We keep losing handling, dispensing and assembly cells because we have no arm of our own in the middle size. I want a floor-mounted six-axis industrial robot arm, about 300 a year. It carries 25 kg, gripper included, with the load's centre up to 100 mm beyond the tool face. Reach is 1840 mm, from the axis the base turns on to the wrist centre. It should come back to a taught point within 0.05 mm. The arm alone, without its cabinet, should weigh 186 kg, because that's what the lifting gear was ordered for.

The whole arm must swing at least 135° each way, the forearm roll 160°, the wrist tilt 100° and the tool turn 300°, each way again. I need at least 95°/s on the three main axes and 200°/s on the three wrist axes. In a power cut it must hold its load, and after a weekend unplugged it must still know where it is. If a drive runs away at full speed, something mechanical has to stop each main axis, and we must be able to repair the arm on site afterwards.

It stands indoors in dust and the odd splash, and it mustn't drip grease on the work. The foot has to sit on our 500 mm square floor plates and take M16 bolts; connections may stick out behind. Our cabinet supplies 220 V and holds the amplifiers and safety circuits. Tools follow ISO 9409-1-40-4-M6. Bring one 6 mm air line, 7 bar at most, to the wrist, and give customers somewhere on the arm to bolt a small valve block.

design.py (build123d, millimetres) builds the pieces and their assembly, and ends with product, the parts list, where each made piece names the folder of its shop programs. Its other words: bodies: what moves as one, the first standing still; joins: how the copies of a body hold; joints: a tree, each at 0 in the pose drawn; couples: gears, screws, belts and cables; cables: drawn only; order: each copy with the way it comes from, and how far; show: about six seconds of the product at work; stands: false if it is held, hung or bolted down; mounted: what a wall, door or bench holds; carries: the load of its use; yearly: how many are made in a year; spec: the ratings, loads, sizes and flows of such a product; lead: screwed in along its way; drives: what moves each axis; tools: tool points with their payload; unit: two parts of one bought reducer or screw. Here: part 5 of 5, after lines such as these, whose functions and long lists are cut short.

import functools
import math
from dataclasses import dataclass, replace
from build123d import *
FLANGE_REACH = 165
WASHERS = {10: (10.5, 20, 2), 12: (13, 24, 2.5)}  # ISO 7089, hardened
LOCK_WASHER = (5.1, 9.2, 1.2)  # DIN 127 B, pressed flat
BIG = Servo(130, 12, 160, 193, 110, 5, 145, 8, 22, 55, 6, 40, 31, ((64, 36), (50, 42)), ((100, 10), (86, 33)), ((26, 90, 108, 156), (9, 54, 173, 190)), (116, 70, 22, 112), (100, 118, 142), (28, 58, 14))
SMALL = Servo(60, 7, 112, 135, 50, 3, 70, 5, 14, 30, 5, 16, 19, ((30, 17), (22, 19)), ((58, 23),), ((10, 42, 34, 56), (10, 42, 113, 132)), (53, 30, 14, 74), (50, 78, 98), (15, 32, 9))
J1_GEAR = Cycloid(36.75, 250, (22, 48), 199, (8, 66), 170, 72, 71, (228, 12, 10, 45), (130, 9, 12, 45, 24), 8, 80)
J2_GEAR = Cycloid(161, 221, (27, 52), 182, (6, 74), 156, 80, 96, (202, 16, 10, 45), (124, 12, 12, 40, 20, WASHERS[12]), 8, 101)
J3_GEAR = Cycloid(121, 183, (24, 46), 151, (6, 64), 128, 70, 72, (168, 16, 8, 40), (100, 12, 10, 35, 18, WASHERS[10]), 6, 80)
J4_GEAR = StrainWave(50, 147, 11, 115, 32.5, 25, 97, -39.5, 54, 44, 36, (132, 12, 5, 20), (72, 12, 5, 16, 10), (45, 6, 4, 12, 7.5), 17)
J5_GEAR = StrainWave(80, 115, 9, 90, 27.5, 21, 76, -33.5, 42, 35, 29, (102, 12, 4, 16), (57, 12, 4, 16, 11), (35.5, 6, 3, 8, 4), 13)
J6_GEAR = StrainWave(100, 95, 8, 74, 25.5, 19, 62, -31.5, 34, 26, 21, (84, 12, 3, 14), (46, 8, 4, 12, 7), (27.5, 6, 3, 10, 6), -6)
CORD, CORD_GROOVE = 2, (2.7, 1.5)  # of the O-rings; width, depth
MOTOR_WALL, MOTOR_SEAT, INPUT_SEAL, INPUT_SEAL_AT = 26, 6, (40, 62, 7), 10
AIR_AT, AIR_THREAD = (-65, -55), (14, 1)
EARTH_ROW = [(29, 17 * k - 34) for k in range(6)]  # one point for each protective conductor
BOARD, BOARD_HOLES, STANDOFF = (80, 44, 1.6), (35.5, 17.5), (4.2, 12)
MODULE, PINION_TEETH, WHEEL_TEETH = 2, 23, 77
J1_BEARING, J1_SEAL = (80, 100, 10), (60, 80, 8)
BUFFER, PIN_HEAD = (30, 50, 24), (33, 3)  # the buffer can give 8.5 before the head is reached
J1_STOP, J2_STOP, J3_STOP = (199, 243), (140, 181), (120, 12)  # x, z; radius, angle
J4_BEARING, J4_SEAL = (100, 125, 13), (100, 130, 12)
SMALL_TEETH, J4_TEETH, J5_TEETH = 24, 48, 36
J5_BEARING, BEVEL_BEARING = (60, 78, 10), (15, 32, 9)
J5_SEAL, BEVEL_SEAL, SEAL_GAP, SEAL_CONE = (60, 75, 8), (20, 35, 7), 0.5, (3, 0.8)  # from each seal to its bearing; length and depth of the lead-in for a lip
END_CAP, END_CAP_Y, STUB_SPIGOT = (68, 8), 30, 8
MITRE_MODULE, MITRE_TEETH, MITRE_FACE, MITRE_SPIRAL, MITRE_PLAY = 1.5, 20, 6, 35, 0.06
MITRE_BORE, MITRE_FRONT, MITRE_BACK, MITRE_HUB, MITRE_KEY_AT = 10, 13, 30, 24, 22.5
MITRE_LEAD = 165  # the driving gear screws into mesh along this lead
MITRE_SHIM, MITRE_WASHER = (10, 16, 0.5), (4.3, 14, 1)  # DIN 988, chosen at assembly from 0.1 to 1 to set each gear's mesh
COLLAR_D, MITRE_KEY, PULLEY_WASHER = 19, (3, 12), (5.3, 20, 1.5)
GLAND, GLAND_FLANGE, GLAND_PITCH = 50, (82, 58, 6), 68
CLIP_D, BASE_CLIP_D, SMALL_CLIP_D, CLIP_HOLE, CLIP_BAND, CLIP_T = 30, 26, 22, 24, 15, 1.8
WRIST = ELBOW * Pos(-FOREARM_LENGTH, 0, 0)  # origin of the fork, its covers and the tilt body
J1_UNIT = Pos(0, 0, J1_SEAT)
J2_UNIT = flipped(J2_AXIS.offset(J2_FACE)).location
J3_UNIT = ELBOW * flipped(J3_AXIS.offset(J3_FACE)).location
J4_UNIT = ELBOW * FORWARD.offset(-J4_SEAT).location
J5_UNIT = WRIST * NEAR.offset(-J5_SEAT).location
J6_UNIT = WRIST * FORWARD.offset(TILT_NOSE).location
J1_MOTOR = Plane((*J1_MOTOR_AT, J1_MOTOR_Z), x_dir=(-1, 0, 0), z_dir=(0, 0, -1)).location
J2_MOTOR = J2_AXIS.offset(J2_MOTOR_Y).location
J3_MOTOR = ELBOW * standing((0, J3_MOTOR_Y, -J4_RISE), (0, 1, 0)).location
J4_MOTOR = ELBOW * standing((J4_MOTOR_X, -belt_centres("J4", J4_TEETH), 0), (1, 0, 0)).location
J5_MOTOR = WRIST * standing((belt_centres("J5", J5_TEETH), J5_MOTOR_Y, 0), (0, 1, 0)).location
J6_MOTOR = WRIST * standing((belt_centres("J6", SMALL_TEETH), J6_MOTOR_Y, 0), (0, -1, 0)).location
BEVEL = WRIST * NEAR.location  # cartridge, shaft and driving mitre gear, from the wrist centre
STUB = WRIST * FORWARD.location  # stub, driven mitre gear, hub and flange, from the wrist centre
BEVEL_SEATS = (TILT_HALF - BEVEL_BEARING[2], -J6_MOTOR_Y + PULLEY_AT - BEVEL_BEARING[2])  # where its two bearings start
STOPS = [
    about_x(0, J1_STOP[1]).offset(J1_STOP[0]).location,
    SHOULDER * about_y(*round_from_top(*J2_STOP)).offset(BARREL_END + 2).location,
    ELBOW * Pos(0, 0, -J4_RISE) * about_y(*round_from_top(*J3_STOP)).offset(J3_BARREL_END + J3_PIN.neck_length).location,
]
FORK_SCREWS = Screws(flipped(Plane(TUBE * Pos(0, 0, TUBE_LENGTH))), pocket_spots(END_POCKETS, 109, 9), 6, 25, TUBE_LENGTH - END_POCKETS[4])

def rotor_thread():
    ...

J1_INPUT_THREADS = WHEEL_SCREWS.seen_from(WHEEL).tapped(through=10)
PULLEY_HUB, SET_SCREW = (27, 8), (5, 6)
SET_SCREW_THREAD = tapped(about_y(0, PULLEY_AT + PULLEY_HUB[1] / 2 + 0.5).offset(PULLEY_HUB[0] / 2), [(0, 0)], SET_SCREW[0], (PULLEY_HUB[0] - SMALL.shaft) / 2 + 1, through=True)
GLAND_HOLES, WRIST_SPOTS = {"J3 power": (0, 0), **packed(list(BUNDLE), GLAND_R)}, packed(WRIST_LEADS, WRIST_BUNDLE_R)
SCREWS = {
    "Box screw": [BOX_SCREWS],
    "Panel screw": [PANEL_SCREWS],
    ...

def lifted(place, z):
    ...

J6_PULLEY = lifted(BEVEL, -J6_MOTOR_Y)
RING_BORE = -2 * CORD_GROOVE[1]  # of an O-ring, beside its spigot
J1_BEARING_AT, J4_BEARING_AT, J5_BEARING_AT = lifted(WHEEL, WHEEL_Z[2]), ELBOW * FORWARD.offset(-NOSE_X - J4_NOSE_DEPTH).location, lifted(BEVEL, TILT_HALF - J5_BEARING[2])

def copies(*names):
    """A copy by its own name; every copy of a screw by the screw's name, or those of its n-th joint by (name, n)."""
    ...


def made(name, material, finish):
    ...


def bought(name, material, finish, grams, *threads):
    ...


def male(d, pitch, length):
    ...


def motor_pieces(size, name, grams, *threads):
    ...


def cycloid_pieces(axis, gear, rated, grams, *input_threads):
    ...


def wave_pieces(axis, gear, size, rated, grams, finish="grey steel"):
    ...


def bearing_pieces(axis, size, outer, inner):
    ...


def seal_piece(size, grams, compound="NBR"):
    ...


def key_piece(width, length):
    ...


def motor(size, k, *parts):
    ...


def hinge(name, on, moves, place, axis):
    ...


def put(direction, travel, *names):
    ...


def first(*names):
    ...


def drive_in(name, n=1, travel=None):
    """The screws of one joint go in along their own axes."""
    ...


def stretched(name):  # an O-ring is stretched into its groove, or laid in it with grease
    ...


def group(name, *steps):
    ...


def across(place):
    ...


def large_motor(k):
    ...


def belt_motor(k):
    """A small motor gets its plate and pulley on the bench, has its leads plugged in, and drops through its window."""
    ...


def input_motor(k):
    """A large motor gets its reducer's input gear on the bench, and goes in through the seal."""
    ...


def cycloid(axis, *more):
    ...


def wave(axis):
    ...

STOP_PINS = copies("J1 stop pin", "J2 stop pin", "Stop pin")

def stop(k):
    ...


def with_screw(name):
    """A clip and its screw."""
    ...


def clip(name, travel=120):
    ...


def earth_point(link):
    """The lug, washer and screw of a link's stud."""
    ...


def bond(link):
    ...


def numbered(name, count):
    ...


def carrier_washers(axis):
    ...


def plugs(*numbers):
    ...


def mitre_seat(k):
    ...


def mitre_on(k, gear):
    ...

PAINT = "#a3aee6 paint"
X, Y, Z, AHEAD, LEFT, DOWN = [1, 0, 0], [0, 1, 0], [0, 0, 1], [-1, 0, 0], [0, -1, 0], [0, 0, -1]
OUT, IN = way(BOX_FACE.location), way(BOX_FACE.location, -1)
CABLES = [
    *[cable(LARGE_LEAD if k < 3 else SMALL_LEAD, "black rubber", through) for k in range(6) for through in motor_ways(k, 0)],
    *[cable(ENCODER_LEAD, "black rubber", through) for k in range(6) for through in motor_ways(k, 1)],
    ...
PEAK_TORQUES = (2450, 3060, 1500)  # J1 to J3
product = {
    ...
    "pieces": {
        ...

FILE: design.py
        **made("Left cover", "aluminium A356", PAINT),
        **made("Right cover", "aluminium A356", PAINT),
        **made("Side gasket", "rubber NBR", "black rubber"),
        **made("Tilt body", "aluminium A356", PAINT),
        **made("J5 pulley", "aluminium 6061-T6", "aluminium"),
        **made("Motor plate", "mild steel S235", "zinc steel"),
        **made("J4 motor plate", "mild steel S235", "zinc steel"),
        **made("Fork grommet", "rubber NBR", "black rubber"),
        **made("Belt guard", "aluminium 5052-H32", "aluminium"),
        **made("Bevel cartridge", "aluminium 6061-T6", "grey anodised aluminium"),
        **made("Bevel shaft", "steel C45", "bright steel"),
        **made("Bevel spacer", "steel C45", "bright steel"),
        **made("Bevel stub", "steel C45", "bright steel"),
        **made("Output hub", "aluminium 6061-T6", PAINT),
        **made("Tool flange", "steel C45", PAINT),
        **made("J1 stop pin", "structural steel S355", "zinc steel"),
        **made("J2 stop pin", "structural steel S355", "zinc steel"),
        **made("Stop pin", "structural steel S355", "zinc steel"),
        **motor_pieces("Large", "AC servo motor 130 frame, 220 V 3 kW, 9.55 N m, with oil seal, thermistor, 24 V brake and absolute encoder", (2500, 3200, 2100, 300, 1000, 100), rotor_thread().threads()),
        **motor_pieces("Small", "AC servo motor 60 frame, 220 V 400 W, 1.27 N m, with thermistor, 24 V brake and absolute encoder", (440, 620, 350, 60, 290, 40)),
        **cycloid_pieces("J1", J1_GEAR, 980, (6800, 1000, 10500, 1200), J1_INPUT_THREADS.threads()),
        **cycloid_pieces("J2", J2_GEAR, 1225, (4700, 900, 8300, 600)),
        **cycloid_pieces("J3", J3_GEAR, 600, (2900, 700, 5300, 620)),
        **wave_pieces("J4", J4_GEAR, 32, 76, (3060, 900, 400)),
        **wave_pieces("J5", J5_GEAR, 25, 82, (1428, 420, 190)),
        **wave_pieces("J6", J6_GEAR, 20, 52, (938, 276, 120), PAINT),
        **bearing_pieces("J1", J1_BEARING, 88, 62),
        **bearing_pieces("J4", J4_BEARING, 180, 127),
        **bearing_pieces("J5", J5_BEARING, 60, 43),
        "Bevel bearing outer": {"bought": "BEARING 6002"},  # the 2RS type, sealed on both sides
        "Bevel bearing inner": {"bought": "BEARING 6002"},
        "J1 seal": seal_piece(J1_SEAL, 28),
        "Input seal": seal_piece(INPUT_SEAL, 19, "FKM"),  # its lip runs at motor speed
        "J4 seal": seal_piece(J4_SEAL, 95),
        "J5 seal": seal_piece(J5_SEAL, 20),
        "Bevel seal": seal_piece(BEVEL_SEAL, 7, "FKM"),  # its lip runs at 6.5 m/s
        "End cap": bought("sealing end cap for a bore, {} x {}, steel cup coated in nbr".format(*END_CAP), "rubber NBR", "black rubber", 26),  # one body with its cup, like the lip seals
        "Stub ring": {"bought": f"ORING {J6_GEAR.bore + RING_BORE:g}x{CORD}"},
        "Motor ring": {"bought": f"ORING {BIG.pilot + RING_BORE:g}x{CORD}"},
        "Small pulley": bought("timing pulley HTD 5M, 24 teeth, 9 mm belt, bore 14, keyway", "aluminium 6061", "aluminium", 41, SET_SCREW_THREAD.threads()),
        "Set screw": {"bought": "ISO4026 M{}x{}".format(*SET_SCREW)},
        "J6 pulley": bought("timing pulley HTD 5M, 24 teeth, 9 mm belt, without flanges, bore 14, keyway", "aluminium 6061", "aluminium", 40),
        **{name: bought(f"ground spiral mitre gear, module {MITRE_MODULE}, {MITRE_TEETH} teeth, {hand} hand, hardened, bore {MITRE_BORE}, keyway", "alloy steel, hardened", "ground steel", 55) for name, hand in (("Mitre gear", "right"), ("Driven mitre gear", "left"))},
        "Mitre shim": bought("shim ring {} x {} x {}, steel, DIN 988".format(*MITRE_SHIM), "steel", "bright steel", 0.48),
        "Large key": key_piece(BIG.key, BIG.key_length),
        "Pulley key": key_piece(SMALL.key, SMALL.key_length),
        "Mitre key": key_piece(*MITRE_KEY),
        "Pinion washer": bought("large washer ISO7094 M8, 28 x 3", "steel", "zinc steel", 13),
        "Mitre washer": bought("large or penny washer M4, {1} x {2}, zinc steel".format(*MITRE_WASHER), "steel", "zinc steel", 1.1),
        "Pulley washer": bought("large or penny washer M5, {1} x {2}, zinc steel".format(*PULLEY_WASHER), "steel", "zinc steel", 3.4),
        **{f"{axis} carrier washer": bought("hardened washer ISO7089 M{}, 300 HV, {} x {} x {}".format(d, *WASHERS[d]), "steel, hardened", "blackened steel", grams) for axis, d, grams in (("J2", 12, 6.3), ("J3", 10, 3.6))},
        "Lock washer": bought("spring lock washer M5, DIN 127 B, {} x {} x {}".format(*LOCK_WASHER), "spring steel", "zinc steel", 0.36),
        "Large dowel": {"bought": "ISO2338 8x18"},
        "Dowel": {"bought": "ISO2338 6x14"},
        "Flange dowel": {"bought": "ISO2338 4x10"},
        "Stop buffer": bought("polyurethane tube buffer {1} x {0} x {2}, 90 Shore A".format(*BUFFER), "polyurethane rubber", "black rubber", 36),
        "Grease plug": bought("screw plug DIN908 M10x1, steel, hexagon socket 5, with captive NBR seal", "steel", PAINT, 7.3, male(10, 1, 8)),
        "Cable gland": bought(f"split flange cable gland for a {GLAND} hole, with a slit insert for {len(GLAND_HOLES)} leads", "polyamide and rubber", "black plastic", 60),
        "Wrist gland": bought(f"split flange cable gland with strain relief, with a slit insert for {len(WRIST_SPOTS)} leads", "polyamide and rubber", "black plastic", 35),
        "Air union": bought("push-in bulkhead union M14 x 1, 6 mm tube, 10 bar", "brass", "nickel", 30, male(*AIR_THREAD, 17)),
        **{name: bought(f"cushioned loop clamp for a {d} mm harness, band {CLIP_BAND}, M6", "zinc steel", "zinc steel", grams) for name, d, grams in (("Cable clip", CLIP_D, 21), ("Base cable clip", BASE_CLIP_D, 19), ("Small cable clip", SMALL_CLIP_D, 17))},
        "Power socket": bought("heavy-duty connector size 16B, bulkhead housing with gasket and two levers, keyed, 250 V, 9 contacts of 40 A and 24 of 10 A", "die-cast aluminium", "grey paint", 250),
        "Signal socket": bought("heavy-duty connector size 10B, bulkhead housing with gasket and two levers, keyed, 160 V, 51 contacts of 10 A", "die-cast aluminium", "grey paint", 190),
        **{name: bought("heavy-duty connector size 10B, bulkhead housing with gasket, two levers and its hood, keyed, 250 V, 12 power and 17 signal contacts of 10 A, earth and one for air", "die-cast aluminium", "grey paint", grams) for name, grams in (("Wrist socket", 190), ("Wrist plug", 230))},
        "Sealing ring": bought("sealing ring DIN7603 A 8 x 11.5 x 1, copper", "copper", "copper", 0.5),
        "Standoff": {"bought": f"STANDOFF M3x{STANDOFF[1]}"},
        "Earth terminal": bought("crimp earth lug 2.5 mm2, M5", "copper", "tin", 1.5),
        **{name: {"bought": f"ISO4762 M{joints[0].d}x{joints[0].length}"} for name, joints in SCREWS.items()},
    },
    "bodies": {
        "base": copies("Base"),
        "turret": copies(
            "Turret", "J1 reducer case", "J1 reducer bearings", "J1 case ring", "J1 case screw", "J1 bearing outer", "J1 seal", *motor("Large", 1), "Motor ring-1", ("Large motor screw", 1),
            "J2 reducer case", "J2 reducer bearings", "J2 case ring", "J2 case screw", "Input seal-1", *motor("Large", 2), "Motor ring-2", ("Large motor screw", 2),
            *[f"Grease plug-{k}" for k in (1, 3, 4)], "Cable gland", ("Gland screw", 1), *with_screw("Small cable clip-1"), *with_screw("Small cable clip-2"), *earth_point("turret"),
            *[name for k in (1, 2) for name in (STOP_PINS[k - 1], f"Stop buffer-{k}", ("Stop screw", k))],
        ),
        "lower arm": copies(
            "Lower arm", "J2 reducer carrier", "J2 face ring", "J2 carrier screw", "Large dowel-2", "J3 reducer carrier", "J3 face ring", "J3 carrier screw", "Dowel-1",
            *carrier_washers("J2"), *carrier_washers("J3"), "Grease plug-6", "Grease plug-7", *with_screw("Cable clip-2"), *with_screw("Cable clip-3"), *earth_point("lower arm"),
        ),
        "elbow": copies(
            "Elbow housing", "J3 reducer case", "J3 reducer bearings", "J3 case ring", "J3 case screw", "Input seal-2", *motor("Large", 3), "Motor ring-3", ("Large motor screw", 3), "Grease plug-5",
            "J4 reducer housing", "J4 case ring", "J4 housing screw", "J4 bearing outer", "J4 seal", *motor("Small", 1), "J4 motor plate", ("Small motor screw", 1), ("Motor plate screw", 1), "J4 belt",
            "Rear cover", "Rear gasket", "Rear cover screw", "Wrist socket", "Wrist plug", ("Socket screw", 3), "Wrist gland", ("Gland screw", 2), *with_screw("Cable clip-4"), *with_screw("Small cable clip-3"), *earth_point("elbow"),
            "Stop pin", "Stop buffer-3", ("Stop screw", 3),
        ),
        "forearm": copies(
            "Forearm tube", "J4 reducer output", "J4 spindle", "J4 cable tube", "J4 output screw", "J4 bearing inner", "Forearm screw", "Dowel-2", "Wrist fork", "Fork screw", "Dowel-3", "Air union-2", "Fork grommet",
            "J5 reducer housing", "J5 case ring", "J5 housing screw", "J5 belt", "J6 belt", "Bevel cartridge", "Cartridge screw", "J5 bearing inner", "Bevel bearing outer-1", "Bevel bearing outer-2", "Bevel seal", "Belt guard", "Guard screw",
            *[name for k in (2, 3) for name in (*motor("Small", k), f"Motor plate-{k - 1}", ("Small motor screw", k), ("Motor plate screw", k))],
            "Left cover", "Right cover", "Side gasket-1", "Side gasket-2", "Side cover screw", *earth_point("forearm"),
        ),
        "tilt body": copies("Tilt body", "J5 reducer output", "J5 output screw", "J5 bearing outer", "J5 seal", "End cap", "J6 reducer housing", "J6 case ring", "J6 housing screw", "Grease plug-8", "Grease plug-9"),
        "flange": copies("Tool flange", "Output hub", "J6 reducer output", "J6 output screw", "Flange screw", "Flange dowel"),
        "J1 centre gear": copies("J1 centre gear", "J1 reducer input", "Centre gear screw", "J1 bearing inner"),
        "J1 rotor": copies("Large motor rotor-1", "Large key-1", "J1 pinion", "Pinion washer", "Pinion screw"),
        **{f"J{k} rotor": copies(f"Large motor rotor-{k}", f"Large key-{k}", f"J{k} reducer input", f"Sealing ring-{k - 1}", ("Input gear screw", k - 1)) for k in (2, 3)},
        **{f"J{k + 3} rotor": copies(f"Small motor rotor-{k}", f"Pulley key-{k}", f"Small pulley-{k}", f"Set screw-{k}") for k in (1, 2, 3)},
        **{f"{axis} input": copies(f"{axis} reducer input", f"{axis} pulley", f"{axis} input screw") for axis in ("J4", "J5")},
        "bevel shaft": copies(
            "Bevel shaft", "Bevel bearing inner-1", "Bevel bearing inner-2", "Bevel spacer", "Pulley key-4", "J6 pulley", "Pulley washer", "Pulley screw", "Mitre gear", "Mitre shim-1", "Mitre key-1", "Mitre washer-1", ("Mitre screw", 1),
        ),
        "J6 input": copies("J6 reducer input", "Bevel stub", "Stub ring", "J6 input screw", "Driven mitre gear", "Mitre shim-2", "Mitre key-2", "Mitre washer-2", ("Mitre screw", 2)),
    },
    "joins": [[*copies(*pair), "press"] for pair in (
        ("J1 cable tube", "Base"), ("J1 cable liner", "J1 cable tube"), ("J4 cable tube", "J4 spindle"),
        ("J1 seal", "Turret"), ("Input seal-1", "Turret"), ("Input seal-2", "Elbow housing"), ("J4 seal", "Elbow housing"), ("J5 seal", "Tilt body"), ("End cap", "Tilt body"), ("Bevel seal", "Bevel cartridge"),
        ("J1 bearing inner", "J1 centre gear"), ("J4 bearing outer", "Elbow housing"), ("J5 bearing outer", "Tilt body"), ("Bevel bearing outer-1", "Bevel cartridge"), ("Bevel bearing outer-2", "Bevel cartridge"),
        ("Large dowel-1", "J1 reducer carrier"), ("Large dowel-2", "J2 reducer carrier"), ("Dowel-1", "J3 reducer carrier"), ("Dowel-2", "J4 spindle"), ("Dowel-3", "Wrist fork"), ("Flange dowel", "Output hub"),  # m6 in H7, a light tap fit
        *[(f"Standoff-{k}", "Battery lid") for k in (1, 2, 3, 4)],  # self-clinching
    )],
    "joints": [
        hinge("J1", "base", "turret", J1_UNIT, Z),
        hinge("J2", "turret", "lower arm", J2_UNIT, Y),
        hinge("J3", "lower arm", "elbow", J3_UNIT, Y),
        hinge("J4", "elbow", "forearm", J4_UNIT, X),
        hinge("J5", "forearm", "tilt body", WRIST, Y),
        hinge("J6", "tilt body", "flange", J6_UNIT, X),
        hinge("J1 centre gear", "turret", "J1 centre gear", J1_BEARING_AT, Z),
        hinge("J1 rotor", "turret", "J1 rotor", J1_MOTOR, Z),
        hinge("J2 rotor", "turret", "J2 rotor", J2_MOTOR, Y),
        hinge("J3 rotor", "elbow", "J3 rotor", J3_MOTOR, Y),
        hinge("J4 input", "elbow", "J4 input", J4_UNIT, X),
        hinge("J4 rotor", "elbow", "J4 rotor", J4_MOTOR, X),
        hinge("J5 input", "forearm", "J5 input", J5_UNIT, Y),
        hinge("J5 rotor", "forearm", "J5 rotor", J5_MOTOR, Y),
        hinge("J6 input", "tilt body", "J6 input", J6_UNIT, X),
        hinge("bevel shaft", "tilt body", "bevel shaft", lifted(BEVEL, BEVEL_SEATS[0]), Y),  # it runs in the fork's cartridge, on the J5 axis; its angle is counted from the tilt body
        hinge("J6 rotor", "forearm", "J6 rotor", J6_MOTOR, Y),
    ],
    "couples": [
        {"follows": "J1 centre gear", "drive": "J1", "ratio": -J1_GEAR.ratio, "between": copies("J1 reducer input", "J1 reducer carrier"), "unit": True},
        {"follows": "J1 rotor", "drive": "J1 centre gear", "ratio": -WHEEL_TEETH / PINION_TEETH, "between": copies("J1 pinion", "J1 centre gear")},
        {"follows": "J2 rotor", "drive": "J2", "ratio": J2_GEAR.ratio, "between": copies("J2 reducer input", "J2 reducer carrier"), "unit": True},
        {"follows": "J3 rotor", "drive": "J3", "ratio": -J3_GEAR.ratio, "between": copies("J3 reducer input", "J3 reducer carrier"), "unit": True},
        *[{"follows": f"{axis} input", "drive": axis, "ratio": -gear.ratio, "between": copies(f"{axis} reducer input", f"{axis} reducer output"), "unit": True} for axis, gear in (("J4", J4_GEAR), ("J5", J5_GEAR), ("J6", J6_GEAR))],
        {"follows": "J4 rotor", "drive": "J4 input", "ratio": J4_TEETH / SMALL_TEETH, "between": copies("Small pulley-1", "J4 pulley"), "belt": "J4 belt-1"},
        {"follows": "J5 rotor", "drive": "J5 input", "ratio": J5_TEETH / SMALL_TEETH, "between": copies("Small pulley-2", "J5 pulley"), "belt": "J5 belt-1"},
        {"follows": "bevel shaft", "drive": "J6 input", "ratio": -1, "between": copies("Mitre gear", "Driven mitre gear")},
        {"follows": "J6 rotor", "drive": "bevel shaft", "ratio": 1, "between": copies("Small pulley-3", "J6 pulley"), "belt": "J6 belt-1"},  # this rotor also turns by the angle of J5
    ],
    # The large motors run to 5000 rpm and brake with 16 N m, the small ones to 6500 rpm with 1.3 N m; the J5 and J6 reducers are of the high-torque grade.
    # 25 kg centred 100 beyond the flange asks 1185 N m of J2, 450 of J3 and 68 of J4 and J5.
    # It tilts the J1 bearing with 1440 N m. The controller holds J2's acceleration at reach to the 2450 N m that this bearing takes in service; an emergency stop gives 3600 of its momentary 4900.
    "drives": [
        {"joint": "J1", "by": motor("Large", 1, "stator", "rotor"), "rated": 940, "peak": PEAK_TORQUES[0], "speed": 110, "brake": True},
        {"joint": "J2", "by": motor("Large", 2, "stator", "rotor"), "rated": 1225, "peak": PEAK_TORQUES[1], "speed": 146, "brake": True},
        {"joint": "J3", "by": motor("Large", 3, "stator", "rotor"), "rated": 600, "peak": PEAK_TORQUES[2], "speed": 134, "brake": True},
        {"joint": "J4", "by": motor("Small", 1, "stator", "rotor"), "rated": 76, "peak": 216, "speed": 273, "brake": True},
        {"joint": "J5", "by": motor("Small", 2, "stator", "rotor"), "rated": 82, "peak": 178, "speed": 240, "brake": True},
        {"joint": "J6", "by": motor("Small", 3, "stator", "rotor"), "rated": 52, "peak": 107, "speed": 375, "brake": True, "with": "J5"},
    ],
    "tools": [{"on": "Tool flange-1", "at": list(lifted(STUB, FLANGE_REACH).position), "payload_kg": 25}],
    "cables": CABLES,
    # The cables are laid in as each link goes on, and the gear rooms are greased before the covers close
    "order": [
        first("Base"),
        put(Z, 190, "J1 cable tube"),
        put(Z, 190, "J1 cable liner"),
        *plugs(2),
        *clip("Cable clip-1"),
        *clip("Base cable clip-1"),
        *bond("base"),
        group(
            "turret",
            first("Turret"),
            put(DOWN, 100, "J1 seal"),
            group("J1 reducer", *cycloid("J1", "input"), put(DOWN, 20, "Large dowel-1"), put(Z, 20, "J1 centre gear"), drive_in("Centre gear screw"), put(Z, 20, "J1 bearing outer", "J1 bearing inner")),  # pressed on by its inner ring
            put(DOWN, 100, "@J1 reducer"),
            drive_in("J1 case screw"),
            *plugs(1, 3, 4),
            *stop(1),
            *stop(2),
            *clip("Small cable clip-1", 30),
            {"put": ["Small cable clip-2"], "path": [[0, 0, 10], [40, 70, 10], [40, 70, 300]]},  # through the motor's bay
            drive_in(*with_screw("Small cable clip-2")[1], 30),
            *bond("turret"),
            put(Y, 30, "Cable gland"),
            drive_in("Gland screw"),
        ),

        put(Z, 190, "@turret"),  # the centre gear's bore guides the seal onto the tube's cone
        drive_in("J1 carrier screw", travel=100),
        group("J1 motor", *large_motor(1), put(DOWN, 60, "J1 pinion"), put(DOWN, 20, "Pinion washer"), drive_in("Pinion screw")),
        put(Z, 420, "@J1 motor"),
        drive_in("Large motor screw", 1, 320),
        group("J2 reducer", *cycloid("J2"), put(Y, 20, "Large dowel-2")),
        put(Y, 100, "@J2 reducer"),
        drive_in("J2 case screw"),
        *input_motor(2),
        group("lower arm", first("Lower arm"), *plugs(6, 7)),
        put(Y, 80, "@lower arm"),
        put(Y, 140, *carrier_washers("J2")),
        drive_in("J2 carrier screw", travel=170),
        *clip("Cable clip-2"),
        *bond("lower arm"),
        group(
            "elbow",
            first("Elbow housing"),
            group("J3 reducer", *cycloid("J3"), put(Y, 20, "Dowel-1")),
            put(Y, 100, "@J3 reducer"),
            drive_in("J3 case screw"),
            *input_motor(3),
            *plugs(5),
            *stop(3),
            *clip("Cable clip-4"),
            *clip("Small cable clip-3"),
            *bond("elbow"),
            group("J4 reducer", *wave("J4"), put(X, 20, "J4 pulley"), drive_in("J4 input screw")),
            put(X, 80, "@J4 reducer"),
            drive_in("J4 housing screw", travel=70),
            put(AHEAD, 40, "J4 bearing outer", "J4 bearing inner"),
            put(AHEAD, 30, "J4 seal"),
            group("spindle", first("J4 spindle"), put(X, 20, "J4 cable tube"), put(AHEAD, 20, "Dowel-2")),
            put(AHEAD, 250, "@spindle"),
            drive_in("J4 output screw", travel=190),
            *belt_motor(1),
        ),
        put(LEFT, 250, "@elbow"),
        put(Y, 140, *carrier_washers("J3")),
        drive_in("J3 carrier screw", travel=170),
        *clip("Cable clip-3"),
        put(AHEAD, 40, "Forearm tube"),
        drive_in("Forearm screw", travel=35),
        group(
            "wrist",
            first("Wrist fork"),
            put(X, 20, "Dowel-3"),
            put(X, 20, "Fork grommet"),
            put(DOWN, 30, "Air union-2"),
            group("tilt body", first("Tilt body"), *plugs(8, 9)),
            put(AHEAD, 160, "@tilt body"),
            group("J5 reducer", *wave("J5"), put(Y, 20, "J5 pulley"), drive_in("J5 input screw")),
            put(Y, 60, "@J5 reducer"),
            drive_in("J5 housing screw"),
            drive_in("J5 output screw", travel=150),
            put(LEFT, 130, "End cap"),
            put(LEFT, 70, "J5 seal"),
            put(LEFT, 60, "J5 bearing outer", "J5 bearing inner"),  # pressed in by its outer ring
            group("J6 reducer", *wave("J6"), group("stub", first("Bevel stub"), stretched("Stub ring")), put(X, 20, "@stub"), drive_in("J6 input screw", travel=50), *mitre_seat(2), *mitre_on(2, "Driven mitre gear")),
            put(AHEAD, 100, "@J6 reducer"),
            drive_in("J6 housing screw"),
            group(
                "cartridge",
                first("Bevel cartridge"),
                put(Y, 30, "Bevel bearing outer-1", "Bevel bearing inner-1"),
                put(LEFT, 40, "Bevel spacer"),
                put(LEFT, 20, "Bevel bearing outer-2", "Bevel bearing inner-2"),
                group("bevel shaft", first("Bevel shaft"), *mitre_seat(1)),
                put(Y, 70, "@bevel shaft"),
                put(Y, 40, "Bevel seal"),
                put(across(J6_PULLEY), 20, "Pulley key-4"),
                put(LEFT, 30, "J6 pulley"),
                put(LEFT, 20, "Pulley washer"),
                drive_in("Pulley screw"),
                *mitre_on(1, "Mitre gear"),
            ),
            {"put": ["@cartridge"], "path": [[0, -6, 0], [0, -90, 0]], "lead": MITRE_LEAD, "at": list(WRIST.position)},  # it turns as the spiral teeth enter
            drive_in("Cartridge screw"),
            *belt_motor(2),
            put(LEFT, 20, "Belt guard"),
            drive_in("Guard screw"),
            *belt_motor(3),
            *bond("forearm"),
            put(AHEAD, 20, "Output hub"),
            drive_in("J6 output screw", travel=60),
            put(AHEAD, 20, "Flange dowel"),
            put(AHEAD, 20, "Tool flange"),
            drive_in("Flange screw"),
        ),
        put(AHEAD, 30, "@wrist"),
        *[{"put": [f"Fork screw-{k}"], "path": [[27, 0, 0], [27, *[0.6 * v for v in tuple((WRIST.inverse() * place).position)[1:]]]]} for k, place in enumerate(FORK_SCREWS.places(), 1)],
        put(X, 40, "Rear gasket"),
        group("rear cover", first("Rear cover"), put(AHEAD, 50, "Wrist gland"), drive_in("Gland screw", 2)),  # the gland is closed on the leads while their slack is drawn out of the forearm
        put(X, 50, "@rear cover"),
        drive_in("Rear cover screw"),
        put(X, 30, "Wrist socket", "Wrist plug"),
        drive_in("Socket screw", 3, 100),
        put(X, 20, "Box gasket"),
        put(X, 30, "Connector box"),
        drive_in("Box screw", travel=130),
        group(
            "connector plate",
            first("Connector plate"),
            put(OUT, 30, "Power socket", "Signal socket"),
            drive_in("Socket screw", 1),
            drive_in("Socket screw", 2),
            put(OUT, 30, "Air union-1"),
            put(IN, 20, *numbered("Earth terminal", len(EARTH_ROW))),
            put(IN, 20, *numbered("Lock washer", len(EARTH_ROW))),
            put(IN, 30, "Earth screw"),
        ),
        put(OUT, 20, "Plate gasket"),
        put(OUT, 50, "@connector plate"),
        drive_in("Panel screw"),
        group("battery lid", first("Battery lid"), put(OUT, 20, *numbered("Standoff", 4)), put(IN, 20, "Battery board"), drive_in("Board screw")),
        put(OUT, 20, "Lid gasket"),
        put(OUT, 50, "@battery lid"),
        drive_in("Lid screw"),
        put(LEFT, 30, "Side gasket-1"),  # after the belts have been run in
        put(LEFT, 40, "Left cover"),
        drive_in("Side cover screw", 1),
        put(Y, 30, "Side gasket-2"),
        put(Y, 40, "Right cover"),
        drive_in("Side cover screw", 2),
    ],
    "show": [
        {"move": {"J1": -50, "J2": -25, "J3": 5, "J5": -70}, "seconds": 1},
        {"move": {"J2": -50, "J3": 5, "J5": -45, "J6": 90}, "seconds": 0.8},
        {"move": {"J2": -15, "J3": 10, "J5": -85}, "seconds": 0.8},
        {"move": {"J1": 60, "J2": 10, "J3": 25, "J4": 90, "J5": 50, "J6": -120}, "seconds": 1.4},
        {"move": {"J1": 110, "J2": -40, "J3": -5, "J4": 0, "J5": -45, "J6": -280}, "seconds": 1.2},
        {"move": {"J1": 0, "J2": 0, "J3": 0, "J4": 0, "J5": 0, "J6": 0}, "seconds": 1.4},
    ],
    "stands": False,
    "mounted": ["Base-1"],
    "carries": [{"on": ["Tool flange-1"], "newtons": 245}],
    "spec": {
        "grams": 186000,
        "volts": 220,
        "mates": [["Tool flange-1", "PCD 40"]],
        "loads": [  # each stop under its drive's peak torque: 12, 22 and 13 kN
            {"on": pin, "newtons": round(1000 * torque / radius, -2), "way": across(place * Rot(0, 0, turn)), "at": list(lifted(place, BUFFER[2] / 2).position)}
            for pin, place, torque, radius, turn in zip(STOP_PINS, STOPS, PEAK_TORQUES, (J1_STOP[0], J2_STOP[0], J3_STOP[0]), (0, J2_STOP[1], J3_STOP[1]))
        ],
    },
}
